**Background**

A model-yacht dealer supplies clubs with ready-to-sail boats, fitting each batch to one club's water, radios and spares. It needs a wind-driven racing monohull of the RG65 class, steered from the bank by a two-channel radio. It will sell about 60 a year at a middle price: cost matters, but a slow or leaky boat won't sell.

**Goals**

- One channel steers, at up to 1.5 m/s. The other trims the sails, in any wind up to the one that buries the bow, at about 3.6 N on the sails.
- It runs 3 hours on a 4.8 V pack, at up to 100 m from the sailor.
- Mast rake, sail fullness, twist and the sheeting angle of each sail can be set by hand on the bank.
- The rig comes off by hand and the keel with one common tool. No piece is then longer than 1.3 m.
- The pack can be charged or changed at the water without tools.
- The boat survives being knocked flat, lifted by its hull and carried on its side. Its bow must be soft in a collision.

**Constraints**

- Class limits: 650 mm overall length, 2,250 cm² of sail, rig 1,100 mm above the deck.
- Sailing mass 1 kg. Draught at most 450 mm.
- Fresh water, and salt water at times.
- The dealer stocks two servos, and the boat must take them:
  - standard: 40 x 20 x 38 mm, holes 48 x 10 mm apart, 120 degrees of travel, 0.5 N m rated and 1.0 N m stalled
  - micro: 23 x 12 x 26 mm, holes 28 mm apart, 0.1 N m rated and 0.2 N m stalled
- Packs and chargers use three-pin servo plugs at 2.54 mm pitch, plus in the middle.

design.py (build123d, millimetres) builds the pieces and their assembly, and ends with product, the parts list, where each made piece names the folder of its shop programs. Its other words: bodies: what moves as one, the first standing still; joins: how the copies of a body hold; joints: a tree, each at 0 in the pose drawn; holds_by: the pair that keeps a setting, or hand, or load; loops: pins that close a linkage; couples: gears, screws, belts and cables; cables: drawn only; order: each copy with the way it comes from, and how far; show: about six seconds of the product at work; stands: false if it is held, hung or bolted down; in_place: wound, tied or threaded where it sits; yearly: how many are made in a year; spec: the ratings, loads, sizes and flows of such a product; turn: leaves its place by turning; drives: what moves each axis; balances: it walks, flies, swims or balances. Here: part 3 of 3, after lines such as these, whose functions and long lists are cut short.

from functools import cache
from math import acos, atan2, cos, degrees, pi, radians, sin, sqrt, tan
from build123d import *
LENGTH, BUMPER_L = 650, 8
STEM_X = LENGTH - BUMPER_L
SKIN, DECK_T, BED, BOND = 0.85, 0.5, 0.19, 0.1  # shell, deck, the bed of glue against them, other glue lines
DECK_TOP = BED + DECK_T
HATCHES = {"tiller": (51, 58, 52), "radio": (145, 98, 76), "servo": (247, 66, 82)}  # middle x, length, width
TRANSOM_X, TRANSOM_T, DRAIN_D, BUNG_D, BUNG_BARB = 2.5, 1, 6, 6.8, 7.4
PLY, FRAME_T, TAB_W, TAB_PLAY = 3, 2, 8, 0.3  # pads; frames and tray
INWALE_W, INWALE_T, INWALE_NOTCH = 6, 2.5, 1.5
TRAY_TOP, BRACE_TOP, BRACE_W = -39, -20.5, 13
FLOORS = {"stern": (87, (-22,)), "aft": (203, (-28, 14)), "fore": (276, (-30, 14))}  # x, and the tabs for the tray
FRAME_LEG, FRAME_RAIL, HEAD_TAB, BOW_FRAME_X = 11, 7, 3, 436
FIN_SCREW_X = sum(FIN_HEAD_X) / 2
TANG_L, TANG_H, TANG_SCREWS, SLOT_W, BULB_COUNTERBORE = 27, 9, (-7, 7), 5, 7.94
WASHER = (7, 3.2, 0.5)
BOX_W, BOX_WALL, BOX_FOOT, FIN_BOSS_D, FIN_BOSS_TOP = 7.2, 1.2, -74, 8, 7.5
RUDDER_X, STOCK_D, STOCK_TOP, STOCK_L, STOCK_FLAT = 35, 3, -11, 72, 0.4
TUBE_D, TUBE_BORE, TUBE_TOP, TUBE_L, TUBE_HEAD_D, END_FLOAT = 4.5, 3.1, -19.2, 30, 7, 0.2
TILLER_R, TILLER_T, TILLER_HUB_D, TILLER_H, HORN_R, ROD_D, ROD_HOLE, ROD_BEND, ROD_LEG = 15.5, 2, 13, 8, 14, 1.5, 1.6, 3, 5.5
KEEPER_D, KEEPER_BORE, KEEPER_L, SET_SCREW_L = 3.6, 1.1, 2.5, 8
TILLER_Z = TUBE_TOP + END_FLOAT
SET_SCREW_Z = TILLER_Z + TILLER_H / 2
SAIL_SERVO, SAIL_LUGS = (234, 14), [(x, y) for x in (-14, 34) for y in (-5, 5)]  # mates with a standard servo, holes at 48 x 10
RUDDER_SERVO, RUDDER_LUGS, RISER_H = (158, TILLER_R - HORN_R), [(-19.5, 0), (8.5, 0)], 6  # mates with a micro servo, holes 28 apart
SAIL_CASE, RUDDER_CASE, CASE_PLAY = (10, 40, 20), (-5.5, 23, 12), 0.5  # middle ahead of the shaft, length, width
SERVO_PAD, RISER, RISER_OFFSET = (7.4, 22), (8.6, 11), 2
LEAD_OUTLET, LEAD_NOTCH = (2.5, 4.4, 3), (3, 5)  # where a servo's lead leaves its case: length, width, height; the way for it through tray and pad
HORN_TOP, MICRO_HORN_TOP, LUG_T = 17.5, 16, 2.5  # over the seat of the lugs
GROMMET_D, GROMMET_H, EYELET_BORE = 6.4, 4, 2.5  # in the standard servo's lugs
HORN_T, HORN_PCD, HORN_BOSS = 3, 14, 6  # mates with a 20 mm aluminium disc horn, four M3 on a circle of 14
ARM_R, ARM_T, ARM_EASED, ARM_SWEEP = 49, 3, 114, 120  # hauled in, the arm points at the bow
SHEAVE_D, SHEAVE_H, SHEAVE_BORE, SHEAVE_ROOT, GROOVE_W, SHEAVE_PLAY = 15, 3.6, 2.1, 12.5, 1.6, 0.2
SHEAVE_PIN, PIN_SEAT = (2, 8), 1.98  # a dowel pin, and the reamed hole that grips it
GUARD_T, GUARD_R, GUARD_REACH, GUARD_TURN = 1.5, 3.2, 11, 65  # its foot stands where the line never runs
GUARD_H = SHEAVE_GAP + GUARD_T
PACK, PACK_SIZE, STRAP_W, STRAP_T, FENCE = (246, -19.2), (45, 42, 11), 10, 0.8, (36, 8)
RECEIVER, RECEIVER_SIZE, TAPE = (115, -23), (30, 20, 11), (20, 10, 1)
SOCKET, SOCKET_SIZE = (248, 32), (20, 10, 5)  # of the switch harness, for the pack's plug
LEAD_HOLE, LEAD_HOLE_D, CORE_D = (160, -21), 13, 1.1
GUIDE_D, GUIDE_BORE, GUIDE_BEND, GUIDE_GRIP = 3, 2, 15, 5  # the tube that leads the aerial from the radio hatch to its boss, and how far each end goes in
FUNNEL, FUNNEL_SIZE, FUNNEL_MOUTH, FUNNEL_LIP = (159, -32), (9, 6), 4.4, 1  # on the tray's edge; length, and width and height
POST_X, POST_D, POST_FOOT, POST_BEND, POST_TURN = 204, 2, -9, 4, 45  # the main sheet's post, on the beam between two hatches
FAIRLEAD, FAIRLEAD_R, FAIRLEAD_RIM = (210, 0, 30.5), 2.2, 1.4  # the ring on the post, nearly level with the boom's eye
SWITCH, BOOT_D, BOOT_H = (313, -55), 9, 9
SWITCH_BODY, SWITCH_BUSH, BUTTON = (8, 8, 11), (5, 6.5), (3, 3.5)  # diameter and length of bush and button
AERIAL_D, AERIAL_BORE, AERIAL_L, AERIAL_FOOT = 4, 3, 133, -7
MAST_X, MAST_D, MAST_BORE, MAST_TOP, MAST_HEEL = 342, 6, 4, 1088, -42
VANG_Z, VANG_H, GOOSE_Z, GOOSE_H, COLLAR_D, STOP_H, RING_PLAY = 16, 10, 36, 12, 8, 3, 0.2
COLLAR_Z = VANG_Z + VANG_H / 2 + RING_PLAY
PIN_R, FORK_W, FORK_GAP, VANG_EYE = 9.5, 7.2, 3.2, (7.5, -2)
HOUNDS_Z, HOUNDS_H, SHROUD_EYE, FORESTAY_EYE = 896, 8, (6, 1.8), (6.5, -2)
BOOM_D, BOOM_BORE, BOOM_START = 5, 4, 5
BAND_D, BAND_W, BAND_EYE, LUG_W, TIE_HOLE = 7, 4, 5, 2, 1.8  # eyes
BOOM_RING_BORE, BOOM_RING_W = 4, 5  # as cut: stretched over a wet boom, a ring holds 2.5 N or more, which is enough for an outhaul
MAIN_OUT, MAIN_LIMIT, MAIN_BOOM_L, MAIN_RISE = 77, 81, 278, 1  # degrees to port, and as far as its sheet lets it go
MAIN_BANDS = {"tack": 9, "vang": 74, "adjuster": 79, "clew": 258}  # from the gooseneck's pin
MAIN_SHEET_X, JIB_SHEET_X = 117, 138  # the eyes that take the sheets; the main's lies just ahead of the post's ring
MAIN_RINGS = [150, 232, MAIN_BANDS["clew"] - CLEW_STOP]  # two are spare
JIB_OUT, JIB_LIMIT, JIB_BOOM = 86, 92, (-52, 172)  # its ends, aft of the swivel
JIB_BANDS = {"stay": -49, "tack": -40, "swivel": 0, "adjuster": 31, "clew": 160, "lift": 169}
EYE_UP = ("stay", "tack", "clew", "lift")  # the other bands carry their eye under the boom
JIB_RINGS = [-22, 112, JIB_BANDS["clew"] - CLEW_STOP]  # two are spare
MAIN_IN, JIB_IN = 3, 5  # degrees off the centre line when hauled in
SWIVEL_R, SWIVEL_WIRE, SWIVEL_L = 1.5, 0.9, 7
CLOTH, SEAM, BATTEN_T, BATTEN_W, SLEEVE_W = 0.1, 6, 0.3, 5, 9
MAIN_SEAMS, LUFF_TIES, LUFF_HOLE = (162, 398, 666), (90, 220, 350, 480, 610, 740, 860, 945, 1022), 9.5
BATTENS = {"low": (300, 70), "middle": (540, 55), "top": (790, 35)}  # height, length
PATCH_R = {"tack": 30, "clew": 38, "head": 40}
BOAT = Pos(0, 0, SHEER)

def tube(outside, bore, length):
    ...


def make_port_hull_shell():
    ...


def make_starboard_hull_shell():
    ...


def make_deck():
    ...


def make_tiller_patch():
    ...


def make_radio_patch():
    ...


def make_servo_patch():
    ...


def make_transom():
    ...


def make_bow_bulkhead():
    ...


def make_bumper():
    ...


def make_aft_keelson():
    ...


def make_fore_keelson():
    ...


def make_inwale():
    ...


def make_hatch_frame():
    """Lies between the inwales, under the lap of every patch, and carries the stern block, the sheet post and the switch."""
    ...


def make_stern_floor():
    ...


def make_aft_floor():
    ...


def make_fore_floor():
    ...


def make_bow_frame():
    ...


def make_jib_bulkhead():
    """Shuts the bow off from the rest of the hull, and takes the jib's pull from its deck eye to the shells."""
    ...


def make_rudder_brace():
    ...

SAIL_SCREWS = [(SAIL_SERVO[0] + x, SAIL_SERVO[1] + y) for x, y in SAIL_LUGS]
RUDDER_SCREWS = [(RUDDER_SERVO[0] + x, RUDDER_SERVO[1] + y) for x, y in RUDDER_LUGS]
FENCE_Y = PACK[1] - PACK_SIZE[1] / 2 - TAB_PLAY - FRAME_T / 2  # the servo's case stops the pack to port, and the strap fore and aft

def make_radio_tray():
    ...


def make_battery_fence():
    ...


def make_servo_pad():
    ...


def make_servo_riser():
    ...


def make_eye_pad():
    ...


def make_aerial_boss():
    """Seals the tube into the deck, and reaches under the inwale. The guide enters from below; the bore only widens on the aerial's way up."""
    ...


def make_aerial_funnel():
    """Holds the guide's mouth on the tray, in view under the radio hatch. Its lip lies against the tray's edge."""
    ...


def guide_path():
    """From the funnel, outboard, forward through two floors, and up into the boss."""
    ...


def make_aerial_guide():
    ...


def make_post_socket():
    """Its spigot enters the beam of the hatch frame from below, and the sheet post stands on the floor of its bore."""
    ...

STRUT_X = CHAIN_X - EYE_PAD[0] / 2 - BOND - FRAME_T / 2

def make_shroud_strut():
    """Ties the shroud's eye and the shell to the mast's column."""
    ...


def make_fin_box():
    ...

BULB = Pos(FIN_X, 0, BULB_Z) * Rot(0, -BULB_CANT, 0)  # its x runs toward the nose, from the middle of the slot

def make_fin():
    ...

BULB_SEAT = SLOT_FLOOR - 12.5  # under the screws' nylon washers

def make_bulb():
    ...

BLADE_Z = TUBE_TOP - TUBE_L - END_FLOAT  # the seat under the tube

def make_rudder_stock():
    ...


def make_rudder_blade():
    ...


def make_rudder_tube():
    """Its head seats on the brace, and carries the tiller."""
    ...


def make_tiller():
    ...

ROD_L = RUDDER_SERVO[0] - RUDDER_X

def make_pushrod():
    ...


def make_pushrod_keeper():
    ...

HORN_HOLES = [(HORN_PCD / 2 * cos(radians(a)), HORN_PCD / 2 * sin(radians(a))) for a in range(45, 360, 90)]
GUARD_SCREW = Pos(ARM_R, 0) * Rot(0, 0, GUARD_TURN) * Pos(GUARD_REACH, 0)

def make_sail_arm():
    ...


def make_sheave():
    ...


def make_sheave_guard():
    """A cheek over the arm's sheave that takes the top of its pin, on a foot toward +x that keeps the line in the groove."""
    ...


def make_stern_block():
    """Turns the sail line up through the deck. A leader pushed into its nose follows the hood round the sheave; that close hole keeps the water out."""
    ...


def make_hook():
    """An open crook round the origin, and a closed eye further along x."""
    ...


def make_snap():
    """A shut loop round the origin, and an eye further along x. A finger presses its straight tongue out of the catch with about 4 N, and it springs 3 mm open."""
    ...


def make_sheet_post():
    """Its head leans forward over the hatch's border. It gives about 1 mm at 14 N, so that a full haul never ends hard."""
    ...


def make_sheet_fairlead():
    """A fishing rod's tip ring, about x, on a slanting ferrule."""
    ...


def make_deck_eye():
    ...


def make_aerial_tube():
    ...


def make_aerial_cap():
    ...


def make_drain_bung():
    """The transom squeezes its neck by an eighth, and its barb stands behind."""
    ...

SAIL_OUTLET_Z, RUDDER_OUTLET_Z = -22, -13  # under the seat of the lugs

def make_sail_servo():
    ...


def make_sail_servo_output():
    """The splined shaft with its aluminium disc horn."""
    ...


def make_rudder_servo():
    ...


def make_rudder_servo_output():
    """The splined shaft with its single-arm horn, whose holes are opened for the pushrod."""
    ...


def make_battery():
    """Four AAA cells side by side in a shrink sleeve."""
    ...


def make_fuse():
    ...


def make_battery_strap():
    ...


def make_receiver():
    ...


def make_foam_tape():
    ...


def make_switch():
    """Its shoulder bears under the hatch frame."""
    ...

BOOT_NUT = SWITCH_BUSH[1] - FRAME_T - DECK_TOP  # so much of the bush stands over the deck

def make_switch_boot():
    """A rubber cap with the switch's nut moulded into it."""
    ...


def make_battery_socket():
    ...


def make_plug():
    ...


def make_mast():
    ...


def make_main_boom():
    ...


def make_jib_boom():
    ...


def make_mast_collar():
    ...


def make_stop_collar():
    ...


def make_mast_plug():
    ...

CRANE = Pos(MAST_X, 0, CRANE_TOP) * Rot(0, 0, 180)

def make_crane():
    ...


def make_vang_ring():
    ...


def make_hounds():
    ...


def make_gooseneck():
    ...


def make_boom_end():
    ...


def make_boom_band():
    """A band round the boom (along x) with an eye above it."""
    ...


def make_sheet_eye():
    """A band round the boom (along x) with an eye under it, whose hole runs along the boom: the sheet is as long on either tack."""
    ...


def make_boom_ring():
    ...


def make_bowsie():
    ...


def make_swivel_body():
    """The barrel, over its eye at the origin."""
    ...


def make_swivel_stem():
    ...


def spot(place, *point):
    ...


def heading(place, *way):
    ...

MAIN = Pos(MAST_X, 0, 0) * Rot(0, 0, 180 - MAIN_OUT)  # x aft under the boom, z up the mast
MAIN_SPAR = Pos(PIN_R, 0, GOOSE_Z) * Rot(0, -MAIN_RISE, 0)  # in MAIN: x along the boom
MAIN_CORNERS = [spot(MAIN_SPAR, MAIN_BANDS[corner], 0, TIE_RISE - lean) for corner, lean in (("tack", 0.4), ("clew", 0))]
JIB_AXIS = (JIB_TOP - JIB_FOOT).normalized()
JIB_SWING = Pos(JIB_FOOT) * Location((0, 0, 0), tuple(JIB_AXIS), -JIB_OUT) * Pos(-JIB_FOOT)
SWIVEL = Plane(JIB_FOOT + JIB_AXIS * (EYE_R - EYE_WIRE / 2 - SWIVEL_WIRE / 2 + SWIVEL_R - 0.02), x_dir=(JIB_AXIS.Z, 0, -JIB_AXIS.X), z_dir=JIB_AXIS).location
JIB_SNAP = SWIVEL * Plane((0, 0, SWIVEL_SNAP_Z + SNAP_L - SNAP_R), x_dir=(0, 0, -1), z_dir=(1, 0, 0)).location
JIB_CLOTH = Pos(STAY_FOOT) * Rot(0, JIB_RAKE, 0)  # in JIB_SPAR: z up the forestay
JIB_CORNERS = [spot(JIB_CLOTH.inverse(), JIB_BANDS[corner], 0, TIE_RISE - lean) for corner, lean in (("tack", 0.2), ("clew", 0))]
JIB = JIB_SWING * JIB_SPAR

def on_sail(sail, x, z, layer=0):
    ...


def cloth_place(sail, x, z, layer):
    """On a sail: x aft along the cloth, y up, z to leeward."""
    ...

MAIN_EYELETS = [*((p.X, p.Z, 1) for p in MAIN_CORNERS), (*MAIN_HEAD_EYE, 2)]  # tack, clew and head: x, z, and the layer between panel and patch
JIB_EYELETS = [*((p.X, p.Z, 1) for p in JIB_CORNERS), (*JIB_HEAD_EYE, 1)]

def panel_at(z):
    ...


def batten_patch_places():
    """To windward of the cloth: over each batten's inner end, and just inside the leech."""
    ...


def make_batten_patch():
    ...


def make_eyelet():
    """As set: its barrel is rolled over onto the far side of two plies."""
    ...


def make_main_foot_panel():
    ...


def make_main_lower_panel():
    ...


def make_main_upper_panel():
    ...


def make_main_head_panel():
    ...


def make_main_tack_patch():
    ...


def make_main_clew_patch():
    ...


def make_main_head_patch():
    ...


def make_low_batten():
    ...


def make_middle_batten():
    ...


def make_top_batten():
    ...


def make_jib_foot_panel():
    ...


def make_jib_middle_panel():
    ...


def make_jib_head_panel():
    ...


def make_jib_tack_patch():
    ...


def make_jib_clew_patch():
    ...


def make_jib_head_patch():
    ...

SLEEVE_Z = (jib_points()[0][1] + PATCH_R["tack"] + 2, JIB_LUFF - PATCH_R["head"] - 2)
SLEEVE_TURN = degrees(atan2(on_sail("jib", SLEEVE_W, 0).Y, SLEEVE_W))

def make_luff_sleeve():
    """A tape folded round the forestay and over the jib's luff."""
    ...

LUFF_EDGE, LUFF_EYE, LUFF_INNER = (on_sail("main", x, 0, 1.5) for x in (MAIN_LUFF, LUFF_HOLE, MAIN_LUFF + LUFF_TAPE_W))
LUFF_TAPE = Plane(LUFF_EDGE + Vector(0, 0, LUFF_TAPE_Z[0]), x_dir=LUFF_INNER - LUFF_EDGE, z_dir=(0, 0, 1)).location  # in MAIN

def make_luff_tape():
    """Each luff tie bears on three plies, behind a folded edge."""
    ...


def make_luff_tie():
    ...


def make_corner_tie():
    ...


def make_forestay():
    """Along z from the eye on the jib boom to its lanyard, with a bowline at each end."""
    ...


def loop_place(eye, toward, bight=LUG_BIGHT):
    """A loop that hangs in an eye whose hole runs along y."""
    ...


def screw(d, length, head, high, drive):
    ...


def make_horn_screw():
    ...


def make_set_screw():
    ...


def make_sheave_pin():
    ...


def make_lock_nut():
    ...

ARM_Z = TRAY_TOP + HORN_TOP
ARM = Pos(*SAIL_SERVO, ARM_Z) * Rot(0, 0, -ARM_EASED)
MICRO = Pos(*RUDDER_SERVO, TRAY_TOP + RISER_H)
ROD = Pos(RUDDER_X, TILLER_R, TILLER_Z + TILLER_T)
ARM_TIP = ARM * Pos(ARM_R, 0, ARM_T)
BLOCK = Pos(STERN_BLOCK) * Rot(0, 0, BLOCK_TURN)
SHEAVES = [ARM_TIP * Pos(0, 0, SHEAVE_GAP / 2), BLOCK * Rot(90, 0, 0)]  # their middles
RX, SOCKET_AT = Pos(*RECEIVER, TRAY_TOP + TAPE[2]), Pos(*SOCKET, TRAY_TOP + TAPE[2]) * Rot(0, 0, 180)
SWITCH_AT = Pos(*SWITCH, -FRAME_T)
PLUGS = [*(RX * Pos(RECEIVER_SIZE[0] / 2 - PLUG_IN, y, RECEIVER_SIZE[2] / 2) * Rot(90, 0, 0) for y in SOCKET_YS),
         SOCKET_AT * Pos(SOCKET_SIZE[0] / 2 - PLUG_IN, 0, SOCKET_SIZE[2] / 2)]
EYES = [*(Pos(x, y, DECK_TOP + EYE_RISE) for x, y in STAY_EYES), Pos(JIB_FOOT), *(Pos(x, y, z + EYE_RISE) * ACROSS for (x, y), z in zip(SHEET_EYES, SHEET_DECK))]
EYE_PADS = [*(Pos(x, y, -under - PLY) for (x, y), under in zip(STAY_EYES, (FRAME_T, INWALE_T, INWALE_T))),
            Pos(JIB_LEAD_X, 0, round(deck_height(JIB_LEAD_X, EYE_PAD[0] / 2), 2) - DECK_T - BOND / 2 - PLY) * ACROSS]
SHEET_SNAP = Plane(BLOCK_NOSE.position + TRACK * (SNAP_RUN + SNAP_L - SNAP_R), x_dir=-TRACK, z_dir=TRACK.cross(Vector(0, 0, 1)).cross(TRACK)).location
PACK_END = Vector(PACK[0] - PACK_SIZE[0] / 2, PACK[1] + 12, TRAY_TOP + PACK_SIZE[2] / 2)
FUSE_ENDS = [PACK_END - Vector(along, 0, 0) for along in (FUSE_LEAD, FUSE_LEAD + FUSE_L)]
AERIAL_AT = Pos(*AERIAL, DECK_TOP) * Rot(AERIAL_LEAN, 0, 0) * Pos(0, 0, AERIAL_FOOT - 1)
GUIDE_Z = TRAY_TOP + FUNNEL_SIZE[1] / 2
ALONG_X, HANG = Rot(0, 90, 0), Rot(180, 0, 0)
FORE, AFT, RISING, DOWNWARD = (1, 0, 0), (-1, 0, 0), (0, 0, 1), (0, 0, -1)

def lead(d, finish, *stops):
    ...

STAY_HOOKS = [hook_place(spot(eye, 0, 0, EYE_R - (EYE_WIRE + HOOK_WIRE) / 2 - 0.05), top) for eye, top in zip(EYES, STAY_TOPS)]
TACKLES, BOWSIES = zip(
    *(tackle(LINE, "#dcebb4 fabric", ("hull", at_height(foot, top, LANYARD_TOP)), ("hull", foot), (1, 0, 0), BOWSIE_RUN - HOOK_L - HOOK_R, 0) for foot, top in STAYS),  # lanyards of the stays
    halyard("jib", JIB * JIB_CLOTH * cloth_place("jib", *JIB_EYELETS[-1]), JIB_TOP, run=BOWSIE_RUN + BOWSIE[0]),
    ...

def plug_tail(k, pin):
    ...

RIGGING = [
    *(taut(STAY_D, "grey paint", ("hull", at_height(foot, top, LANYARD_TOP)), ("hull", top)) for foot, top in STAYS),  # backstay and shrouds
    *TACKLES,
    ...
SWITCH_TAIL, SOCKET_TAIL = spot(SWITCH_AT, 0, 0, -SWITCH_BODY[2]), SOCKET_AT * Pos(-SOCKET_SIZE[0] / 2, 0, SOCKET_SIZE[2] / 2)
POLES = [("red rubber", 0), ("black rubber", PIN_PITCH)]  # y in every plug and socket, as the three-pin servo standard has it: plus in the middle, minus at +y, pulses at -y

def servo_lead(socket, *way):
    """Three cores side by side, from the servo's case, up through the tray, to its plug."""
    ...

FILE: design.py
WIRING = [
    lead(CORE_D, "red rubber", (PACK_END, AFT), (FUSE_ENDS[0], AFT)),
    *(lead(CORE_D, finish, *[(PACK_END + Vector(0, off, 0), AFT)] * (off > 0), (FUSE_ENDS[1] + Vector(0, off, 0), AFT),
           ((196.5 + off, 10, -34), (0, 1, 0)), (plug_tail(3, off), FORE)) for finish, off in POLES),
    *(lead(CORE_D, finish, (spot(SOCKET_TAIL, 0, off, 0), FORE), ((286.5 - off, 4, -35), (0, -1, 0)), ((299.5 - off, -38, -33), (1, -1.5, 0.3)),
           (SWITCH_TAIL + Vector(1.5 - off, 2, 0), RISING)) for finish, off in POLES),
    *(lead(CORE_D, finish, (SWITCH_TAIL + Vector(-1, off - 3.5, 0), (0, 0, -1)), ((298, off - 36, -46), (-1, 0.8, -0.4)), ((FLOORS["fore"][0], off - 26, -52), AFT),
           ((FLOORS["aft"][0], off - 22, -52), AFT), ((LEAD_HOLE[0] - 1 + off, LEAD_HOLE[1] + 4, -41), (-0.3, 0, 1)),
           (plug_tail(2, off), AFT)) for finish, off in POLES),
    *servo_lead(1, (spot(MICRO, RUDDER_CASE[0] - RUDDER_CASE[1] / 2 - LEAD_OUTLET[0], 0, RUDDER_OUTLET_Z), AFT, (0, -1, 0)), ((131, -8, -48), (0, -1, 0), FORE),
                ((149, -20, -50), FORE, (0, 0.7, 0.7)), ((LEAD_HOLE[0], LEAD_HOLE[1], -41), RISING, AFT), ((152, -23, -33), AFT, (0, 0, -1))),
    *servo_lead(0, ((SAIL_SERVO[0] + SAIL_CASE[0] - SAIL_CASE[1] / 2 - LEAD_OUTLET[0], SAIL_SERVO[1], TRAY_TOP + SAIL_OUTLET_Z), AFT, (0, -1, 0)),
                ((FLOORS["aft"][0], 4, -57), (-1, -0.8, 0.1), (0.5, -0.7, 0.5)), ((176, -26, -55), (-1, -0.3, 0.2), RISING),
                ((LEAD_HOLE[0] + 1, LEAD_HOLE[1] - 3.5, -41), (-0.5, 0, 1), FORE), ((150, -30, -33), AFT, RISING)),
    lead(0.8, "black rubber", (spot(RX, 0, -RECEIVER_SIZE[1] / 2, 6), (0, -1, 0)), ((130, -41, -33), FORE), ((*FUNNEL, GUIDE_Z), FORE),  # the aerial
         *((edge @ t, edge % t) for edge in guide_path().order_edges() for t in (0, 0.5)),
         *((spot(AERIAL_AT, 0, 0, z), heading(AERIAL_AT, 0, 0, 1)) for z in (0, AERIAL_L - 2))),
]

if __name__ == "__main__":
    inwale, strut, deck_eye, servo_pad, riser = make_inwale(), make_shroud_strut(), make_deck_eye(), make_servo_pad(), make_servo_riser()
    sheave, sheave_pin, hook, keeper, plug, tape = make_sheave(), make_sheave_pin(), make_hook(), make_pushrod_keeper(), make_plug(), make_foam_tape()
    band, boom_ring, bowsie, luff_tie, corner_tie = make_boom_band(), make_boom_ring(), make_bowsie(), make_luff_tie(), make_corner_tie()
    eye_pad, washer, horn_screw, nut = make_eye_pad(), tube(*WASHER), make_horn_screw(), make_lock_nut()
    keel_screw, tray_screw = screw(3, 20, 5.5, 3, "socket"), screw(2.2, 9.5, 4.2, 1.8, "cross")
    sheave_screw, boom_pin = (screw(2, length, 4, 1.6, "cross") for length in (12, 10))
    snap, sheet_eye, eyelet, batten_patch = make_snap(), make_sheet_eye(), make_eyelet(), make_batten_patch()
    main, spar, jib, jib_cloth = BOAT * MAIN, BOAT * MAIN * MAIN_SPAR, BOAT * JIB, BOAT * JIB * JIB_CLOTH
    assembly = Compound(children=[
        BOAT * make_port_hull_shell(),  # Port hull shell-1
        BOAT * make_starboard_hull_shell(),  # Starboard hull shell-1
        BOAT * make_deck(),  # Deck-1
        BOAT * Plane.YZ.offset(TRANSOM_X).location * make_transom(),  # Transom-1
        BOAT * make_bow_bulkhead(),  # Bow bulkhead-1
        BOAT * Pos(STEM_X + BOND, 0, 0) * make_bumper(),  # Bumper-1
        BOAT * Pos(TRANSOM_X, 0, SET_SCREW_Z) * ALONG_X * make_drain_bung(),  # Drain bung-1
        BOAT * make_aft_keelson(),  # Aft keelson-1
        BOAT * make_fore_keelson(),  # Fore keelson-1
        BOAT * Pos(0, 0, -INWALE_T) * inwale,  # Inwale-1
        BOAT * HANG * inwale,  # Inwale-2
        BOAT * Pos(0, 0, -FRAME_T) * make_hatch_frame(),  # Hatch frame-1
        *[BOAT * place * eye_pad for place in EYE_PADS],  # Eye pad
        BOAT * Plane.YZ.offset(FLOORS["stern"][0]).location * make_stern_floor(),  # Stern floor-1
        BOAT * Plane.YZ.offset(FLOORS["aft"][0]).location * make_aft_floor(),  # Aft floor-1
        BOAT * Plane.YZ.offset(FLOORS["fore"][0]).location * make_fore_floor(),  # Fore floor-1
        BOAT * Plane.YZ.offset(BOW_FRAME_X).location * make_bow_frame(),  # Bow frame-1
        BOAT * Pos(0, 0, BRACE_TOP - FRAME_T) * make_rudder_brace(),  # Rudder brace-1
        BOAT * Pos(0, 0, TRAY_TOP - FRAME_T) * make_radio_tray(),  # Radio tray-1
        BOAT * Pos(PACK[0], FENCE_Y + FRAME_T / 2, TRAY_TOP) * Rot(90, 0, 0) * make_battery_fence(),  # Battery fence-1
        *[BOAT * Pos(x, SAIL_SERVO[1], TRAY_TOP - FRAME_T - PLY) * Rot(0, 0, turn) * servo_pad for (x, _), turn in zip(SAIL_SCREWS[::2], (0, 180))],  # Servo pad
        *[BOAT * Pos(x, y, TRAY_TOP) * Rot(0, 0, turn) * Pos(RISER_OFFSET, 0, 0) * riser for (x, y), turn in zip(RUDDER_SCREWS, (180, 0))],  # Servo riser
        BOAT * make_aerial_boss(),  # Aerial boss-1
        BOAT * make_aerial_guide(),  # Aerial guide-1
        BOAT * Pos(*FUNNEL, GUIDE_Z) * make_aerial_funnel(),  # Aerial funnel-1
        *[BOAT * Pos(STRUT_X, 0, 0) * Rot(0, 0, turn) * Plane.YZ.offset(-FRAME_T / 2).location * strut for turn in (0, 180)],  # Shroud strut
        BOAT * make_fin_box(),  # Fin box-1
        BOAT * make_jib_bulkhead(),  # Jib bulkhead-1
        BOAT * Pos(HATCHES["tiller"][0], 0, DECK_TOP) * make_tiller_patch(),  # Tiller patch-1
        BOAT * Pos(HATCHES["radio"][0], 0, DECK_TOP) * make_radio_patch(),  # Radio patch-1
        BOAT * Pos(HATCHES["servo"][0], 0, DECK_TOP) * make_servo_patch(),  # Servo patch-1
        *[BOAT * place * deck_eye for place in EYES],  # Deck eye
        BOAT * Pos(POST_X, 0, -FRAME_T) * make_post_socket(),  # Post socket-1
        BOAT * Pos(POST_X, 0, 0) * make_sheet_post(),  # Sheet post-1
        BOAT * Pos(FAIRLEAD) * make_sheet_fairlead(),  # Sheet fairlead-1
        BOAT * BLOCK * make_stern_block(),  # Stern block-1
        BOAT * AERIAL_AT * make_aerial_tube(),  # Aerial tube-1
        BOAT * AERIAL_AT * Pos(0, 0, AERIAL_L) * make_aerial_cap(),  # Aerial cap-1
        BOAT * make_fin(),  # Fin-1
        BOAT * BULB * make_bulb(),  # Bulb-1
        BOAT * Pos(FIN_SCREW_X, 0, FIN_BOSS_TOP) * washer,  # Keel washer-1
        BOAT * Pos(FIN_SCREW_X, 0, FIN_BOSS_TOP + WASHER[2]) * keel_screw,  # Fin screw, nylon patch-1
        *[BOAT * BULB * Pos(x, 0, BULB_SEAT) * HANG * washer for x in TANG_SCREWS],  # Bulb washer
        *[BOAT * BULB * Pos(x, 0, BULB_SEAT - WASHER[2]) * HANG * keel_screw for x in TANG_SCREWS],  # Keel screw, thread lock

        BOAT * Pos(RUDDER_X, 0, TUBE_TOP - TUBE_L) * make_rudder_tube(),  # Rudder tube-1
        BOAT * Pos(RUDDER_X, 0, STOCK_TOP) * make_rudder_stock(),  # Rudder stock-1
        BOAT * Pos(RUDDER_X, 0, BLADE_Z) * make_rudder_blade(),  # Rudder blade-1
        BOAT * Pos(RUDDER_X, 0, TILLER_Z) * make_tiller(),  # Tiller-1
        BOAT * Pos(RUDDER_X - STOCK_D / 2 + STOCK_FLAT - SET_SCREW_L, 0, SET_SCREW_Z) * Rot(0, -90, 0) * make_set_screw(),  # Tiller screw, nylon patch-1
        BOAT * ROD * make_pushrod(),  # Pushrod-1
        *[BOAT * ROD * Pos(x, 0, -TILLER_T - END_FLOAT - KEEPER_L) * keeper for x in (0, ROD_L)],  # Pushrod keeper
        BOAT * MICRO * make_rudder_servo(),  # Rudder servo-1
        BOAT * MICRO * make_rudder_servo_output(),  # Rudder servo output-1
        BOAT * Pos(*SAIL_SERVO, TRAY_TOP) * make_sail_servo(),  # Sail servo-1
        BOAT * ARM * Pos(0, 0, -HORN_TOP) * make_sail_servo_output(),  # Sail servo output-1
        BOAT * ARM * make_sail_arm(),  # Sail arm-1
        *[BOAT * ARM * Pos(x, y, ARM_T) * horn_screw for x, y in HORN_HOLES],  # Horn screw, thread lock
        *[BOAT * place * Pos(0, 0, -SHEAVE_H / 2) * sheave for place in SHEAVES],  # Sheave
        *[BOAT * place * sheave_pin for place in (ARM * Pos(ARM_R, 0, 0), SHEAVES[1] * Pos(0, 0, -SHEAVE_PIN[1] / 2))],  # Sheave pin
        BOAT * ARM_TIP * Rot(0, 0, GUARD_TURN) * make_sheave_guard(),  # Sheave guard-1
        BOAT * ARM * GUARD_SCREW * Pos(0, 0, ARM_T + GUARD_H) * sheave_screw,  # Sheave screw-1
        BOAT * ARM * GUARD_SCREW * HANG * nut,  # Lock nut-1
        *[BOAT * Pos(x, y, TRAY_TOP + GROMMET_H) * tray_screw for x, y in SAIL_SCREWS],  # Tray screw
        *[BOAT * Pos(x, y, TRAY_TOP + RISER_H + LUG_T) * tray_screw for x, y in RUDDER_SCREWS],  # Tray screw
        BOAT * Pos(*PACK, TRAY_TOP) * make_battery(),  # Battery-1
        BOAT * Pos(*PACK, TRAY_TOP) * make_battery_strap(),  # Battery strap-1
        BOAT * Pos(FUSE_ENDS[0]) * ALONG_X * make_fuse(),  # Fuse-1
        BOAT * RX * make_receiver(),  # Receiver-1
        BOAT * SWITCH_AT * make_switch(),  # Switch-1
        BOAT * Pos(*SWITCH, DECK_TOP) * make_switch_boot(),  # Switch boot-1
        BOAT * SOCKET_AT * make_battery_socket(),  # Battery socket-1
        *[BOAT * Pos(*at, TRAY_TOP) * tape for at in (RECEIVER, SOCKET)],  # Foam tape
        *[BOAT * place * plug for place in PLUGS],  # Plug
        BOAT * Pos(MAST_X, 0, MAST_HEEL) * make_mast(),  # Mast-1
        BOAT * Pos(MAST_X, 0, COLLAR_Z) * make_mast_collar(),  # Mast collar-1
        BOAT * Pos(MAST_X, 0, GOOSE_Z + GOOSE_H / 2 + RING_PLAY) * make_stop_collar(),  # Stop collar-1
        BOAT * Pos(MAST_X, 0, HOUNDS_Z) * make_hounds(),  # Hounds-1
        BOAT * Pos(MAST_X, 0, MAST_TOP) * make_mast_plug(),  # Mast plug-1
        BOAT * CRANE * make_crane(),  # Crane-1
        main * Pos(0, 0, VANG_Z) * make_vang_ring(),  # Vang ring-1
        main * Pos(0, 0, GOOSE_Z) * make_gooseneck(),  # Gooseneck-1
        main * Pos(PIN_R, -FORK_W / 2, GOOSE_Z) * Rot(90, 0, 0) * boom_pin,  # Boom pin-1
        main * Pos(PIN_R, FORK_W / 2, GOOSE_Z) * Rot(-90, 0, 0) * nut,  # Lock nut-2
        spar * make_boom_end(),  # Boom end-1
        spar * Pos(BOOM_START, 0, 0) * ALONG_X * make_main_boom(),  # Main boom-1
        *[spar * Pos(x, 0, 0) * (Pos() if use in EYE_UP else HANG) * band for use, x in MAIN_BANDS.items()],  # Boom band
        *[spar * Pos(x - BOOM_RING_W / 2, 0, 0) * ALONG_X * boom_ring for x in MAIN_RINGS],  # Boom ring
        spar * Pos(MAIN_SHEET_X, 0, 0) * sheet_eye,  # Main sheet eye-1
        main * make_main_foot_panel(),  # Main foot panel-1
        main * make_main_lower_panel(),  # Main lower panel-1
        main * make_main_upper_panel(),  # Main upper panel-1
        main * make_main_head_panel(),  # Main head panel-1
        main * make_main_tack_patch(),  # Main tack patch-1
        main * make_main_clew_patch(),  # Main clew patch-1
        main * make_main_head_patch(),  # Main head patch-1
        main * make_low_batten(),  # Low batten-1
        main * make_middle_batten(),  # Middle batten-1
        main * make_top_batten(),  # Top batten-1
        *[main * place * batten_patch for place in batten_patch_places()],  # Batten patch
        main * LUFF_TAPE * make_luff_tape(),  # Luff tape-1
        *[main * cloth_place("main", *eye) * eyelet for eye in MAIN_EYELETS],  # Eyelet
        *[main * Pos(0, 0, z) * Rot(0, 0, degrees(atan2(LUFF_EYE.Y, LUFF_EYE.X))) * luff_tie for z in LUFF_TIES],  # Luff tie
        *[main * loop_place(spot(MAIN_SPAR, MAIN_BANDS[use], 0, BAND_EYE), on_sail("main", p.X, p.Z, 1)) * corner_tie for use, p in zip(("tack", "clew"), MAIN_CORNERS)],  # Corner tie
        BOAT * SWIVEL * make_swivel_body(),  # Swivel body-1
        BOAT * JIB_SWING * SWIVEL * make_swivel_stem(),  # Swivel stem-1
        *[BOAT * place * hook for place in STAY_HOOKS],  # Hook
        *[BOAT * place * snap for place in (JIB_SWING * JIB_SNAP, SHEET_SNAP)],  # Snap
        jib * Pos(JIB_BOOM[0], 0, 0) * ALONG_X * make_jib_boom(),  # Jib boom-1
        *[jib * Pos(x, 0, 0) * (Pos() if use in EYE_UP else HANG) * band for use, x in JIB_BANDS.items()],  # Boom band
        *[jib * Pos(x - BOOM_RING_W / 2, 0, 0) * ALONG_X * boom_ring for x in JIB_RINGS],  # Boom ring
        jib * Pos(JIB_SHEET_X, 0, 0) * sheet_eye,  # Jib sheet eye-1
        jib_cloth * Pos(0, -CLOTH, 0) * make_forestay(),  # Forestay-1
        jib_cloth * make_jib_foot_panel(),  # Jib foot panel-1
        jib_cloth * make_jib_middle_panel(),  # Jib middle panel-1
        jib_cloth * make_jib_head_panel(),  # Jib head panel-1
        jib_cloth * make_jib_tack_patch(),  # Jib tack patch-1
        jib_cloth * make_jib_clew_patch(),  # Jib clew patch-1
        jib_cloth * make_jib_head_patch(),  # Jib head patch-1
        jib_cloth * Pos(0, 0, SLEEVE_Z[0]) * Rot(0, 0, SLEEVE_TURN) * Pos(0, -CLOTH, 0) * make_luff_sleeve(),  # Luff sleeve-1
        *[jib_cloth * cloth_place("jib", *eye) * eyelet for eye in JIB_EYELETS],  # Eyelet
        *[jib * loop_place(Vector(JIB_BANDS[use], 0, BAND_EYE), spot(JIB_CLOTH, on_sail("jib", p.X, p.Z, 1))) * corner_tie for use, p in zip(("tack", "clew"), JIB_CORNERS)],  # Corner tie
        *[BOAT * place * bowsie for place in BOWSIES],  # Bowsie
    ])


def made(material, finish, *names, **more):
    return [{name: {"folder": name.lower().replace(" ", "_"), "material": material, "finish": finish, **more}} for name in names]


def bought(name, what, finish, material, grams, **more):
    return {name: {"bought": what, "finish": finish, "material": material, "grams": grams, **more}}


def copies(name, *numbers):
    return [f"{name}-{n}" for n in numbers]


def each(*names):
    return [f"{name}-1" for name in names]


def joined(how, first, *others):
    return [[first, other, how] for other in others]


def put(names, way=(0, 0, 1), travel=100, **more):
    return {"put": [names] if isinstance(names, str) else names, "from": list(way), "travel": travel, **more}


def tied(*names):
    return [{"put": [name], "in_place": "tied"} for name in names]


def world(*point):
    return list(spot(BOAT, *point))


WOOD = ["Hatch frame", "Eye pad", "Stern floor", "Aft floor", "Fore floor", "Bow frame", "Rudder brace", "Radio tray", "Battery fence", "Servo pad", "Shroud strut"]
SHELLS, FRAMES = ["Port hull shell", "Starboard hull shell"], ["Stern floor", "Aft floor", "Fore floor", "Bow frame", "Jib bulkhead"]
MAIN_PANELS, JIB_PANELS = [f"Main {k} panel" for k in ("foot", "lower", "upper", "head")], [f"Jib {k} panel" for k in ("foot", "middle", "head")]
MAIN_PATCHES, JIB_PATCHES = ([f"{sail} {k} patch" for k in PATCH_R] for sail in ("Main", "Jib"))
BATTEN_NAMES = [f"{k.capitalize()} batten" for k in BATTENS]
BATTEN_PATCHES = copies("Batten patch", *range(1, 2 * len(BATTENS) + 1))
HATCH_PATCHES = [f"{k.capitalize()} patch" for k in HATCHES]
KEEL_SCREW, FIN_SCREW, HORN_SCREW, TILLER_SCREW = "Keel screw, thread lock", "Fin screw, nylon patch", "Horn screw, thread lock", "Tiller screw, nylon patch"
FASTENERS = {KEEL_SCREW: "ISO4762 M3x20", FIN_SCREW: "ISO4762 M3x20", "Keel washer": "ISO7089 M3", TILLER_SCREW: "ISO4026 M3x8", HORN_SCREW: "ISO10642 M3x6",
             "Sheave pin": "ISO2338 2x8", "Sheave screw": "ISO7045 M2x12", "Boom pin": "ISO7045 M2x10", "Lock nut": "ISO10511 M2", "Tray screw": "TAPPING 2.2x9.5"}
SWIVEL_NAME, CORD_NAME = "stainless ball-bearing fishing swivel", "braided line 0.6 mm, tied"
SAIL_SERVO_NAME = "standard digital servo 40 x 20 x 38, 4.8 V, 1.0 N m, metal gears 300:1, potentiometer, stall cut-out"
RUDDER_SERVO_NAME = "micro servo 23 x 12 x 26, 4.8 V, 0.2 N m, gears 250:1, potentiometer"
PIECES = [
    *made("ABS", "#c9a000 paint", *SHELLS, "Transom"),
    *made("ASA", "white plastic", "Deck", "Aerial tube"),
    *made("rubber EPDM", "black rubber", "Bumper"),
    *made("aluminium 6061-T6", "#1c1c1e paint", "Fin", "Stop collar", "Mast plug"),
    *made("aluminium 6061-T6", "aluminium", "Mast collar"),
    *made("brass C360", "#38383a paint", "Bulb"),
    *made("brass C360", "brass", "Rudder tube"),
    *made("stainless steel 316", "stainless steel", "Rudder stock", "Deck eye"),
    *made("stainless spring steel 301", "stainless steel", "Pushrod", "Hook", "Sheet post"),
    *made("stainless spring steel 301", "blackened steel", "Crane"),
    *made("phenolic laminate", "#2c2c2c plastic", "Sail arm"),
    *made("acetal (POM)", "white plastic", "Sheave"),
    *made("acetal (POM)", "black plastic", "Bowsie", "Tiller"),
    *made("silicone", "white rubber", "Boom ring"),
    *made("spruce", "spruce", "Inwale"),
    *made("plywood", "plywood", *WOOD),
    *made("PA12", "white paint", "Bow bulkhead", "Jib bulkhead", "Fin box", "Aerial boss", "Stern block", "Post socket"),  # the paint seals the porous nylon
    *made("PA12", "white paint", "Aft keelson", "Fore keelson", flexible=True),  # straps of 1 mm, which lie to the shells
    *made("PA12", "black paint", "Rudder blade"),
    *made("PA12", "white plastic", "Servo riser", "Boom band", "Aerial funnel"),
    *made("PA12", "black plastic", "Main sheet eye", folder="sheet_eye"), *made("PA12", "white plastic", "Jib sheet eye", folder="sheet_eye"),
    *made("PA12", "black plastic", "Sheave guard", "Vang ring", "Gooseneck", "Boom end", "Hounds"),
    *made("PET", "#dfe3e8 plastic", *HATCH_PATCHES, flexible=True),
    *made("PET", "white plastic", *BATTEN_NAMES, flexible=True),
    *made("fabric", "#eef2f8 fabric", *MAIN_PANELS, *JIB_PANELS),
    *made("fabric", "#fafbfe fabric", *MAIN_PATCHES, *JIB_PATCHES, "Luff sleeve", "Luff tape", "Batten patch"),
    bought("Mast", f"pultruded carbon tube {MAST_D} x {MAST_BORE}, cut to {MAST_TOP - MAST_HEEL}", "black plastic", "carbon fibre", 27),
    bought("Main boom", f"pultruded carbon tube 5 x 4, cut to {MAIN_BOOM_L}", "black plastic", "carbon fibre", 3),
    bought("Jib boom", f"pultruded carbon tube 5 x 4, cut to {JIB_BOOM[1] - JIB_BOOM[0]}", "black plastic", "carbon fibre", 2.4),
    bought("Sail servo", SAIL_SERVO_NAME, "black plastic", "ABS", 47),
    bought("Sail servo output", SAIL_SERVO_NAME, "aluminium", "aluminium 6061-T6", 3,
           threads=[{"male": False, "d": 3, "pitch": 0.5, "from": [x, y, HORN_TOP], "to": [x, y, HORN_TOP - HORN_T]} for x, y in HORN_HOLES]),
    bought("Rudder servo", RUDDER_SERVO_NAME, "#23324f plastic", "ABS", 11),
    bought("Rudder servo output", RUDDER_SERVO_NAME, "white plastic", "PA6", 1),
    bought("Battery", "NiMH battery pack, 4 x AAA, 4.8 V 0.8 Ah", "#2f7d45 plastic", "PVC", 50),
    bought("Fuse", "in-line resettable fuse 6 V, 2 A hold, in a sealed sleeve", "black plastic", "PVC", 0.3),
    bought("Receiver", "two-channel radio receiver 4.8 V 0.1 W with failsafe", "#303030 plastic", "ABS", 6),
    bought("Switch", "sealed latching push switch 6 V 3 A with M5 bush and leads", "black plastic", "PA6", 3,
           threads=[{"male": True, "d": SWITCH_BUSH[0], "pitch": 0.5, "from": [0, 0, 0], "to": [0, 0, SWITCH_BUSH[1]]}]),
    bought("Switch boot", "waterproof switch boot with M5 nut", "black rubber", "silicone", 0.6,
           threads=[{"male": False, "d": SWITCH_BUSH[0], "pitch": 0.5, "from": [0, 0, 0], "to": [0, 0, BOOT_NUT + 0.5]}]),
    bought("Battery socket", "keyed three-pin servo socket 2.54 mm, 3 A", "black plastic", "PA6", 0.7),
    {"Bulb washer": {"bought": "NYLON M3", "finish": "white plastic", "material": "PA6"}},
    bought("Plug", "keyed three-pin servo plug 2.54 mm, 3 A", "black plastic", "PA6", 0.4),
    bought("Battery strap", "hook-and-loop strap 10 mm", "black fabric", "fabric", 0.6),
    bought("Foam tape", "double-sided foam tape 1 mm", "grey rubber", "foam", 0.1),
    bought("Drain bung", "barbed rubber bung for a 6 mm hole", "black rubber", "rubber EPDM", 0.4),
    bought("Aerial cap", "rubber cap for 4 mm aerial tube", "white rubber", "rubber EPDM", 0.1),
    bought("Pushrod keeper", "push-on silicone keeper for 1.5 mm pushrod", "white rubber", "silicone", 0.03),
    bought("Swivel body", SWIVEL_NAME, "stainless steel", "stainless steel 316", 0.15),
    bought("Swivel stem", SWIVEL_NAME, "stainless steel", "stainless steel 316", 0.05),
    bought("Snap", "stainless safety snap for fishing line, 0.6 mm wire, 90 N", "stainless steel", "stainless steel 316", 0.07),
    bought("Sheet fairlead", "fishing rod tip ring, 3 mm ceramic liner, 2.1 mm ferrule", "stainless steel", "stainless steel 316", 0.12),
    bought("Eyelet", "nickel-plated brass sail eyelet 2 mm", "nickel", "brass C260", 0.06, set=True),
    bought("Aerial guide", f"flexible nylon tube {GUIDE_D} x {GUIDE_BORE}, cut to {guide_path().length:.0f}", "white plastic", "PA12", 0.8, flexible=True),
    bought("Luff tie", CORD_NAME, "#303030 fabric", "fabric", 0.01),
    bought("Corner tie", CORD_NAME, "white fabric", "fabric", 0.01),
    bought("Forestay", "braided line 0.4 mm, tied", "#808080 fabric", "fabric", 0.1),
    *({name: {"bought": size, "finish": "stainless steel", "material": "stainless steel 316"}} for name, size in FASTENERS.items()),
]

MAIN_RATIO, JIB_RATIO = (MAIN_OUT - MAIN_IN) / ARM_EASED, (JIB_OUT - JIB_IN) / ARM_EASED
MAIN_AFT, MAIN_LEE, JIB_AFT, JIB_LEE = heading(MAIN * MAIN_SPAR, 1, 0, 0), heading(MAIN, 0, -1, 0), heading(JIB, 1, 0, 0), heading(JIB, 0, -1, 0)

product = {
    "name": "RG65 radio-controlled sailing boat",
    "yearly": 60,
    "pieces": {name: words for piece in PIECES for name, words in piece.items()},
    "bodies": {
        "hull": each(*SHELLS),  # with keel, mast and all else that stands still
        "sail arm": [*each("Sail servo output", "Sail arm", "Sheave pin", "Sheave guard", "Sheave screw", "Lock nut"), *copies(HORN_SCREW, 1, 2, 3, 4)],
        "arm sheave": ["Sheave-1"],
        "stern sheave": ["Sheave-2"],
        "rudder horn": ["Rudder servo output-1"],
        "pushrod": ["Pushrod-1", *copies("Pushrod keeper", 1, 2)],
        "rudder": each("Rudder stock", "Rudder blade", "Tiller", TILLER_SCREW),
        "vang ring": ["Vang ring-1"],
        "mainsail": [*each("Gooseneck", "Boom pin", "Boom end", "Main boom", "Main sheet eye", "Luff tape", *MAIN_PANELS, *MAIN_PATCHES, *BATTEN_NAMES), "Lock nut-2",
                     *copies("Bowsie", 6, 9), *copies("Boom ring", 1, 2, 3), *copies("Boom band", 1, 2, 3, 4), *copies("Corner tie", 1, 2), *copies("Eyelet", 1, 2, 3), *BATTEN_PATCHES,
                     *copies("Luff tie", *range(1, len(LUFF_TIES) + 1))],
        "jib": [*each("Swivel stem", "Snap", "Jib boom", "Jib sheet eye", "Forestay", "Luff sleeve", *JIB_PANELS, *JIB_PATCHES), *copies("Bowsie", 4, 5, 7, 10),
                *copies("Boom band", 5, 6, 7, 8, 9, 10), *copies("Boom ring", 4, 5, 6), *copies("Corner tie", 3, 4), *copies("Eyelet", 4, 5, 6)],
    },
    "joins": [
        [*each(*SHELLS), "glue"],
        *(join for n, shell in enumerate(each(*SHELLS), 1) for join in
          joined("glue", shell, *each("Transom", "Bow bulkhead", "Aft keelson", "Fore keelson", "Fin box", "Deck", *FRAMES), f"Inwale-{n}", f"Shroud strut-{n}")),
        *joined("glue", "Aft keelson-1", *each("Transom", "Fin box", "Rudder tube", *FRAMES[:3])), *joined("glue", "Fore keelson-1", *each("Bow bulkhead", "Fin box", *FRAMES[3:])),
        *joined("glue", "Deck-1", *each("Transom", "Bow bulkhead", "Hatch frame", "Fin box", "Aerial boss", "Stern block", *FRAMES[3:]), *copies("Inwale", 1, 2), "Eye pad-4"),
        *joined("glue", "Deck-1", *each(*HATCH_PATCHES)),  # self-adhesive, and peeled off to charge the pack and dry the hull
        *(join for n in (1, 2) for join in
          joined("glue", f"Inwale-{n}", *each("Hatch frame", "Bow bulkhead", *FRAMES), f"Shroud strut-{n}", f"Deck eye-{n + 1}", f"Eye pad-{n + 1}")),
        *joined("glue", "Hatch frame-1", *each("Transom", "Stern block", "Deck eye", "Eye pad", "Post socket", *FRAMES[:3])),
        *joined("glue", "Sheet post-1", *each("Post socket", "Sheet fairlead")), *joined("glue", "Aerial guide-1", *each("Aerial funnel", "Aft floor", "Fore floor", "Aerial boss")),
        *([f"Eye pad-{pad}", f"Deck eye-{eye}", "glue"] for pad, eye in enumerate((1, 2, 3, 5), 1)),
        *joined("glue", "Radio tray-1", *each("Battery fence", "Aerial funnel", *FRAMES[:3]), *copies("Foam tape", 1, 2), *copies("Servo pad", 1, 2), *copies("Servo riser", 1, 2)),
        *joined("glue", "Rudder brace-1", *each("Stern floor", "Transom", "Rudder tube")),
        *(join for n in (1, 2) for join in joined("glue", f"Shroud strut-{n}", "Fin box-1", f"Eye pad-{n + 1}")),
        ["Jib bulkhead-1", "Deck eye-4", "glue"], ["Fin box-1", "Deck eye-6", "glue"], ["Inwale-2", "Aerial boss-1", "glue"],
        ["Sail arm-1", "Sheave pin-1", "press"], ["Stern block-1", "Sheave pin-2", "glue"],
        # The anodised tang is bedded in epoxy, which fills the slot and the counterbores; nylon washers part the screws from the brass
        ["Fin-1", "Bulb-1", "glue"],
        ["Bow bulkhead-1", "Bumper-1", "glue"], ["Aerial boss-1", "Aerial tube-1", "glue"],
        ["Foam tape-1", "Receiver-1", "glue"], ["Foam tape-2", "Battery socket-1", "glue"], ["Rudder stock-1", "Rudder blade-1", "glue"],
        ["Transom-1", "Drain bung-1", "press"], ["Aerial tube-1", "Aerial cap-1", "press"], *joined("press", "Pushrod-1", *copies("Pushrod keeper", 1, 2)),
        ["Battery socket-1", "Plug-4", "press"], *joined("press", "Receiver-1", *copies("Plug", 1, 2, 3)),  # held by their spring contacts, and pulled out by hand
        *joined("tie", "Battery strap-1", "Battery-1", "Radio tray-1"),  # closed by hook and loop
        ["Mast-1", "Fin box-1", "rests"],  # the stays hold it down in its socket and keep it from turning
        *joined("glue", "Mast-1", *each("Mast collar", "Stop collar", "Hounds", "Mast plug")), ["Mast plug-1", "Crane-1", "glue"],
        *joined("glue", "Main boom-1", "Boom end-1", "Main sheet eye-1", *copies("Boom band", 1, 2, 3)), *joined("press", "Main boom-1", *copies("Boom ring", 1, 2, 3)),
        *joined("glue", "Jib boom-1", "Jib sheet eye-1", *copies("Boom band", 5, 6, 7, 8, 10)), *joined("press", "Jib boom-1", *copies("Boom ring", 4, 5, 6)),
        # The rig comes off whole: the stays unhook, and two snaps let go of the jib boom and the sheets
        *([f"Hook-{n}", f"Deck eye-{n}", "linked"] for n in (1, 2, 3)), *joined("linked", "Snap-1", "Swivel stem-1", "Boom band-7"),
        ["Forestay-1", "Boom band-5", "tie"], ["Swivel body-1", "Deck eye-4", "linked"],
        # Seams, patches and battens are stuck with double-sided tape
        *joined("glue", "Main foot panel-1", *each("Main tack patch", "Main clew patch", "Main lower panel")),
        *joined("glue", "Main upper panel-1", *each("Main lower panel", "Middle batten", "Main head panel")), ["Main lower panel-1", "Low batten-1", "glue"],
        *joined("glue", "Main head panel-1", *each("Main head patch", "Top batten")),
        *joined("glue", "Jib foot panel-1", *each("Jib tack patch", "Jib clew patch", "Jib middle panel", "Luff sleeve")),
        *joined("glue", "Jib head panel-1", *each("Jib middle panel", "Jib head patch", "Luff sleeve")),
        *joined("glue", "Luff tape-1", *each(*MAIN_PANELS, "Main tack patch", "Main head patch")),
        *([patch, f"{MAIN_PANELS[panel_at(z)]}-1", "glue"] for k, (z, _) in enumerate(BATTENS.values()) for patch in BATTEN_PATCHES[2 * k:2 * k + 2]),
        *([f"Eyelet-{n}", patch, "stake"] for n, patch in enumerate(each(*MAIN_PATCHES, *JIB_PATCHES), 1)),
        *(join for n, z in enumerate(LUFF_TIES, 1) for join in joined("tie", f"Luff tie-{n}", "Luff tape-1", f"{MAIN_PANELS[panel_at(z)]}-1")),
        *(join for n, (band, eyelet) in enumerate(((1, 1), (4, 2), (6, 4), (9, 5)), 1) for join in joined("tie", f"Corner tie-{n}", f"Boom band-{band}", f"Eyelet-{eyelet}")),
    ],
    "joints": [
        {"name": "sail servo", "type": "hinge", "on": "hull", "moves": "sail arm", "at": world(*SAIL_SERVO, ARM_Z), "axis": [0, 0, 1],
         "range": [ARM_EASED - ARM_SWEEP, ARM_EASED]},
        {"name": "arm sheave", "type": "hinge", "on": "sail arm", "moves": "arm sheave", "at": world(SHEAVES[0].position), "axis": [0, 0, 1]},
        {"name": "stern sheave", "type": "hinge", "on": "hull", "moves": "stern sheave", "at": world(SHEAVES[1].position), "axis": heading(SHEAVES[1], 0, 0, 1)},
        # The wind pushes each boom out as far as its sheet allows, on either side
        {"name": "main boom", "type": "hinge", "on": "hull", "moves": "mainsail", "at": world(MAST_X, 0, GOOSE_Z), "axis": [0, 0, 1],
         "range": [MAIN_OUT - MAIN_LIMIT, MAIN_OUT + MAIN_LIMIT], "holds_by": "load"},
        {"name": "vang ring", "type": "hinge", "on": "hull", "moves": "vang ring", "at": world(MAST_X, 0, VANG_Z), "axis": [0, 0, 1]},
        # The jib boom hangs on a snap and can also rock, against forestay and topping lift
        {"name": "jib swivel", "type": "hinge", "on": "hull", "moves": "jib", "at": world(spot(SWIVEL, 0, 0, SWIVEL_L / 2)), "axis": list(JIB_AXIS),
         "range": [JIB_OUT - JIB_LIMIT, JIB_OUT + JIB_LIMIT], "holds_by": "load"},
        {"name": "rudder servo", "type": "hinge", "on": "hull", "moves": "rudder horn", "at": world(spot(MICRO, 0, 0, MICRO_HORN_TOP)), "axis": [0, 0, 1], "range": [-45, 45]},
        {"name": "pushrod", "type": "hinge", "on": "rudder horn", "moves": "pushrod", "at": world(spot(ROD, ROD_L, 0, -TILLER_T / 2)), "axis": [0, 0, 1]},
        {"name": "rudder stock", "type": "hinge", "on": "hull", "moves": "rudder", "at": world(RUDDER_X, 0, TUBE_TOP - TUBE_L / 2), "axis": [0, 0, 1], "range": [-40, 40]},
    ],
    "loops": [{"between": ["pushrod", "rudder"], "at": world(spot(ROD, 0, 0, -TILLER_T / 2)), "axis": [0, 0, 1]}],
    # The sheets only pull, and the booms open slowly at first: at half the arm's sweep they stand at 32 and 39 degrees. Mean ratios
    "couples": [
        {"follows": "main boom", "drive": "sail servo", "ratio": MAIN_RATIO, "cable": True},
        {"follows": "jib swivel", "drive": "sail servo", "ratio": JIB_RATIO, "cable": True},
        {"follows": "vang ring", "drive": "main boom", "ratio": 1, "cable": True},
    ],
    "drives": [
        {"joint": "sail servo", "by": ["Sail servo-1", "Sail servo output-1"], "rated": 0.5, "peak": 1.0, "speed": 300},
        {"joint": "rudder servo", "by": ["Rudder servo-1", "Rudder servo output-1"], "rated": 0.1, "peak": 0.2, "speed": 500},
    ],
    # One rail: the 4.8 V 0.8 Ah pack, by a black 0.25 mm2 lead and a red one with the 2 A fuse, to its socket, the 3 A switch in the deck and the receiver's supply socket.
    # Each servo holds its own driver and potentiometer, and has three cores (pulses, plus, minus) to a keyed plug in the receiver:
    # the sail servo stalls at 2 A and cuts out if it stays stalled, the rudder servo at 0.6 A; the fuse guards the leads. The aerial runs from the receiver through its guide and up its tube.
    # There is no brake, fan or stop button: the switch cuts both drives, and the receiver's failsafe eases the sails.
    "cables": RIGGING + WIRING,
    "order": [
        # The skeleton is slotted together first, and gives the shells their shape
        {"put": ["Fin box-1"]}, put("Aft keelson-1", AFT, 20), put("Fore keelson-1", FORE, 20), put("Transom-1", AFT, 20), put("Bow bulkhead-1", FORE, 20),
        put(each(*FRAMES)), *(put(f"Shroud strut-{n}", (0, side, 0), 20) for n, side in ((1, 1), (2, -1))),
        put("Rudder brace-1", travel=30), put("Rudder tube-1", travel=40),
        {"group": "tray", "steps": [{"put": ["Radio tray-1"]}, put(copies("Servo pad", 1, 2), DOWNWARD, 10), put([*copies("Servo riser", 1, 2), "Battery fence-1", "Aerial funnel-1"], travel=10)]},
        put("@tray"),
        {"group": "starboard inwale", "steps": [{"put": ["Inwale-2"]}, put(["Aerial boss-1", "Eye pad-3"], DOWNWARD, 10)]},
        {"group": "port inwale", "steps": [{"put": ["Inwale-1"]}, put("Eye pad-2", DOWNWARD, 10)]},
        {"group": "hatch frame", "steps": [{"put": ["Hatch frame-1"]}, put(each("Eye pad", "Post socket"), DOWNWARD, 10)]},
        put("@starboard inwale"), put("@port inwale"),
        {"put": ["Aerial guide-1"], "in_place": "threaded"},  # through the floors and into funnel and boss, while the skeleton is open all round
        put("@hatch frame"),
        put("Port hull shell-1", (0, 1, 0)), put("Starboard hull shell-1", (0, -1, 0)),
        {"group": "deck", "steps": [{"put": ["Deck-1"]}, put("Eye pad-4", DOWNWARD, 20)]},
        put("@deck"), put(copies("Deck eye", 1, 2, 3, 5, 6), travel=20),
        put("Sheet post-1", travel=20), put("Sheet fairlead-1", heading(Rot(0, POST_TURN, 0), 0, 0, 1), 10),
        {"group": "stern block", "steps": [{"put": ["Stern block-1"]}, put("Sheave-2", DOWNWARD, 20), put("Sheave pin-2", heading(BLOCK, 0, 1, 0), 15)]},
        put("@stern block", travel=20),
        {"group": "jib eye", "steps": [{"put": each("Swivel body", "Swivel stem")}, {"put": ["Deck eye-4"], "in_place": "threaded"}]}, put("@jib eye", travel=20),
        put("Aerial tube-1", heading(AERIAL_AT, 0, 0, 1), 20), put("Aerial cap-1", heading(AERIAL_AT, 0, 0, 1), 20), put("Bumper-1", (1, 0, 0), 20),
        {"group": "keel", "steps": [{"put": ["Fin-1"]}, put("Bulb-1", heading(BULB, 0, 0, -1), 20),
                                    put(copies("Bulb washer", 1, 2), heading(BULB, 0, 0, -1), 10), put(copies(KEEL_SCREW, 1, 2), heading(BULB, 0, 0, -1), 30)]},
        put("@keel", DOWNWARD), put("Keel washer-1", travel=10), put(each(FIN_SCREW), travel=30),
        # The gear goes in through the hatches, and comes out the same way
        {"put": ["Switch-1"], "path": [[0, 0, -15], [0, 26, 0], [-50, 0, 0], [0, 0, 50]]}, put("Switch boot-1", travel=20),
        {"put": each("Rudder servo", "Rudder servo output"), "path": [[0, 14, 0], [0, 0, 70]]}, put(copies("Tray screw", 5, 6)),
        {"group": "steering", "steps": [{"put": ["Tiller-1"]}, put("Pushrod-1", travel=10), put("Pushrod keeper-1", DOWNWARD, 10)]},
        {"put": ["@steering"], "turn": {"at": world(RUDDER_X - 6.5, 0, TILLER_Z + TILLER_T / 2), "axis": [0, -1, 0], "angle": 9.5},
         "path": [[13, 0, 2.2], [62, 0, 2], [0, 0, 40]]},
        {"put": ["Pushrod keeper-2"], "path": [[0, 0, -4], [-10, -4, 0], [-20, 0, 0], [0, 14, 0], [0, 0, 40]]},
        {"group": "rudder", "steps": [{"put": ["Rudder blade-1"]}, put("Rudder stock-1")]},
        put("@rudder", DOWNWARD), put(each(TILLER_SCREW), (-1, 0, 0), 40), put("Drain bung-1", (-1, 0, 0), 20),
        put(each("Sail servo", "Sail servo output")), put(copies("Tray screw", 1, 2, 3, 4)),
        {"put": ["Fuse-1"], "path": [[10, 0, 0], [0, 0, 50]]}, put("Battery-1"), *tied("Battery strap-1"),
        {"group": "arm", "steps": [{"put": ["Sail arm-1"]}, put("Sheave pin-1", travel=20), put("Sheave-1", travel=20), put("Sheave guard-1", travel=20),
                                   put("Sheave screw-1", travel=20), put("Lock nut-1", DOWNWARD, 10)]},
        {"put": ["@arm"], "path": [[0, 0, 3], [20, 8, 0], [0, 0, 50]]}, put(copies(HORN_SCREW, 1, 2, 3, 4)),
        put(copies("Foam tape", 1, 2)), put(each("Receiver", "Battery socket")),  # the aerial is pushed into the funnel, and the guide leads it up its tube
        {"put": copies("Plug", 1, 2, 3), "path": [[8, 0, 0], [0, 0, 60]]}, {"put": ["Plug-4"], "path": [[-8, 0, 0], [0, 0, 50]]},
        {"group": "main boom", "steps": [{"put": ["Main boom-1"]}, put("Boom end-1", [-v for v in MAIN_AFT], 20),
                                         *(put(name, MAIN_AFT, 300) for name in (*copies("Boom band", 1, 2, 3), "Main sheet eye-1", *copies("Boom ring", 1, 2, 3), "Boom band-4"))]},
        {"group": "mast", "steps": [{"put": ["Mast-1"]}, put("Hounds-1", travel=220), put("Mast plug-1", travel=20), put("Crane-1", travel=20),
                                    *(put(name, DOWNWARD, 110) for name in each("Stop collar", "Gooseneck", "Mast collar", "Vang ring")),
                                    put("@main boom", MAIN_AFT, 20), put("Boom pin-1", MAIN_LEE, 20), put("Lock nut-2", [-v for v in MAIN_LEE], 10)]},
        put("@mast"),
        {"group": "mainsail", "steps": [{"put": ["Main foot panel-1"]}, put("Main upper panel-1", MAIN_LEE, 20),
                                        *(put(name, MAIN_LEE, 20) for name in each("Main lower panel", "Main head panel", *MAIN_PATCHES, *BATTEN_NAMES)),
                                        put(BATTEN_PATCHES, [-v for v in MAIN_LEE], 20), put("Luff tape-1", heading(MAIN * LUFF_TAPE, -1, 0, 0), 20),
                                        *(put(f"Eyelet-{n}", heading(MAIN * cloth_place("main", *eye), 0, 0, 1), 10) for n, eye in enumerate(MAIN_EYELETS, 1))]},
        put("@mainsail", heading(MAIN, 1, 0, 0), 300), *tied(*copies("Luff tie", *range(1, len(LUFF_TIES) + 1)), *copies("Corner tie", 1, 2)),
        {"group": "jib boom", "steps": [{"put": ["Jib boom-1"]}, *(put(name, JIB_AFT, 240) for name in
                                        (*copies("Boom band", 5, 6), "Boom ring-4", *copies("Boom band", 7, 8), "Boom ring-5", "Jib sheet eye-1", "Boom ring-6", *copies("Boom band", 9, 10)))]},
        put("@jib boom", JIB_LEE), *({"put": [name], "in_place": "opened"} for name in (*copies("Hook", 1, 2, 3), "Snap-1")), *tied("Snap-2"),
        {"group": "jib", "steps": [{"put": ["Jib foot panel-1"]}, put("Jib head panel-1", JIB_LEE, 20),
                                   *(put(name, JIB_LEE, 20) for name in each("Jib middle panel", *JIB_PATCHES)),
                                   put("Luff sleeve-1", heading(JIB * JIB_CLOTH * Rot(0, 0, SLEEVE_TURN), -1, 0, 0), 20),
                                   *(put(f"Eyelet-{n}", heading(JIB * JIB_CLOTH * cloth_place("jib", *eye), 0, 0, 1), 10) for n, eye in enumerate(JIB_EYELETS, 4))]},
        put("@jib", JIB_LEE), *tied("Forestay-1", *copies("Corner tie", 3, 4)),
        # The bowsies are threaded on their lines as stays, halyards, vang and sheets are rove
        put(copies("Bowsie", 1, 2, 3, 4), (1, 0, 0), 10), put("Bowsie-5", JIB_AFT, 10), put("Bowsie-6", MAIN_LEE, 10), put("Bowsie-7", FORE, 10), put("Bowsie-8", (0, 1, 0), 10),
        put("Bowsie-9", MAIN_LEE, 10), put("Bowsie-10", JIB_LEE, 10),
        put(each(*HATCH_PATCHES), travel=10),
    ],

    "show": [
        {"move": {"sail servo": ARM_EASED / 2, "rudder servo": -40}, "seconds": 1.2},
        {"move": {"sail servo": ARM_EASED, "rudder servo": 0}, "seconds": 1.2},
        {"move": {"rudder servo": 45}, "seconds": 1},
        {"move": {"sail servo": 0, "rudder servo": 0}, "seconds": 2.4},
    ],
    "stands": False,  # it floats and rights itself; ashore it is held or lies on its side
    "balances": True,
    "spec": {"grams": 1000, "size": [LENGTH, None, None], "volts": 4.8, "watts": 1.2, "run_hours": 3,
             # The bow buries at about 3.6 N of wind in the sails, which puts 280 N mm on the booms: with the elastic and the friction of
             # eyes and sheaves, that asks 380 N mm of the sail servo. The blade asks 40 N mm at 1.5 m/s
             "work": [{"drive": "sail servo", "by": "motor", "out": "main boom", "travel": 79, "newtons": 280, "rated": 500},
                      {"drive": "rudder servo", "by": "motor", "out": "rudder stock", "travel": 79, "newtons": 40, "rated": 100}],
             # A shroud and the jib's swivel in a knock-down, the blade at 1.5 m/s, the bulb when the boat is carried on its side, and the main sheet in a gust
             "loads": [{"on": "Deck eye-2", "newtons": 32, "way": [0, 0, 1]}, {"on": "Deck eye-4", "newtons": 20, "way": [0, 0, 1]},
                       {"on": "Rudder blade-1", "newtons": 6, "way": [0, 1, 0]}, {"on": "Bulb-1", "newtons": 12, "way": [0, 1, 0]},
                       {"on": "Sheet fairlead-1", "newtons": 6, "way": [0, 1, 0]}]},
}
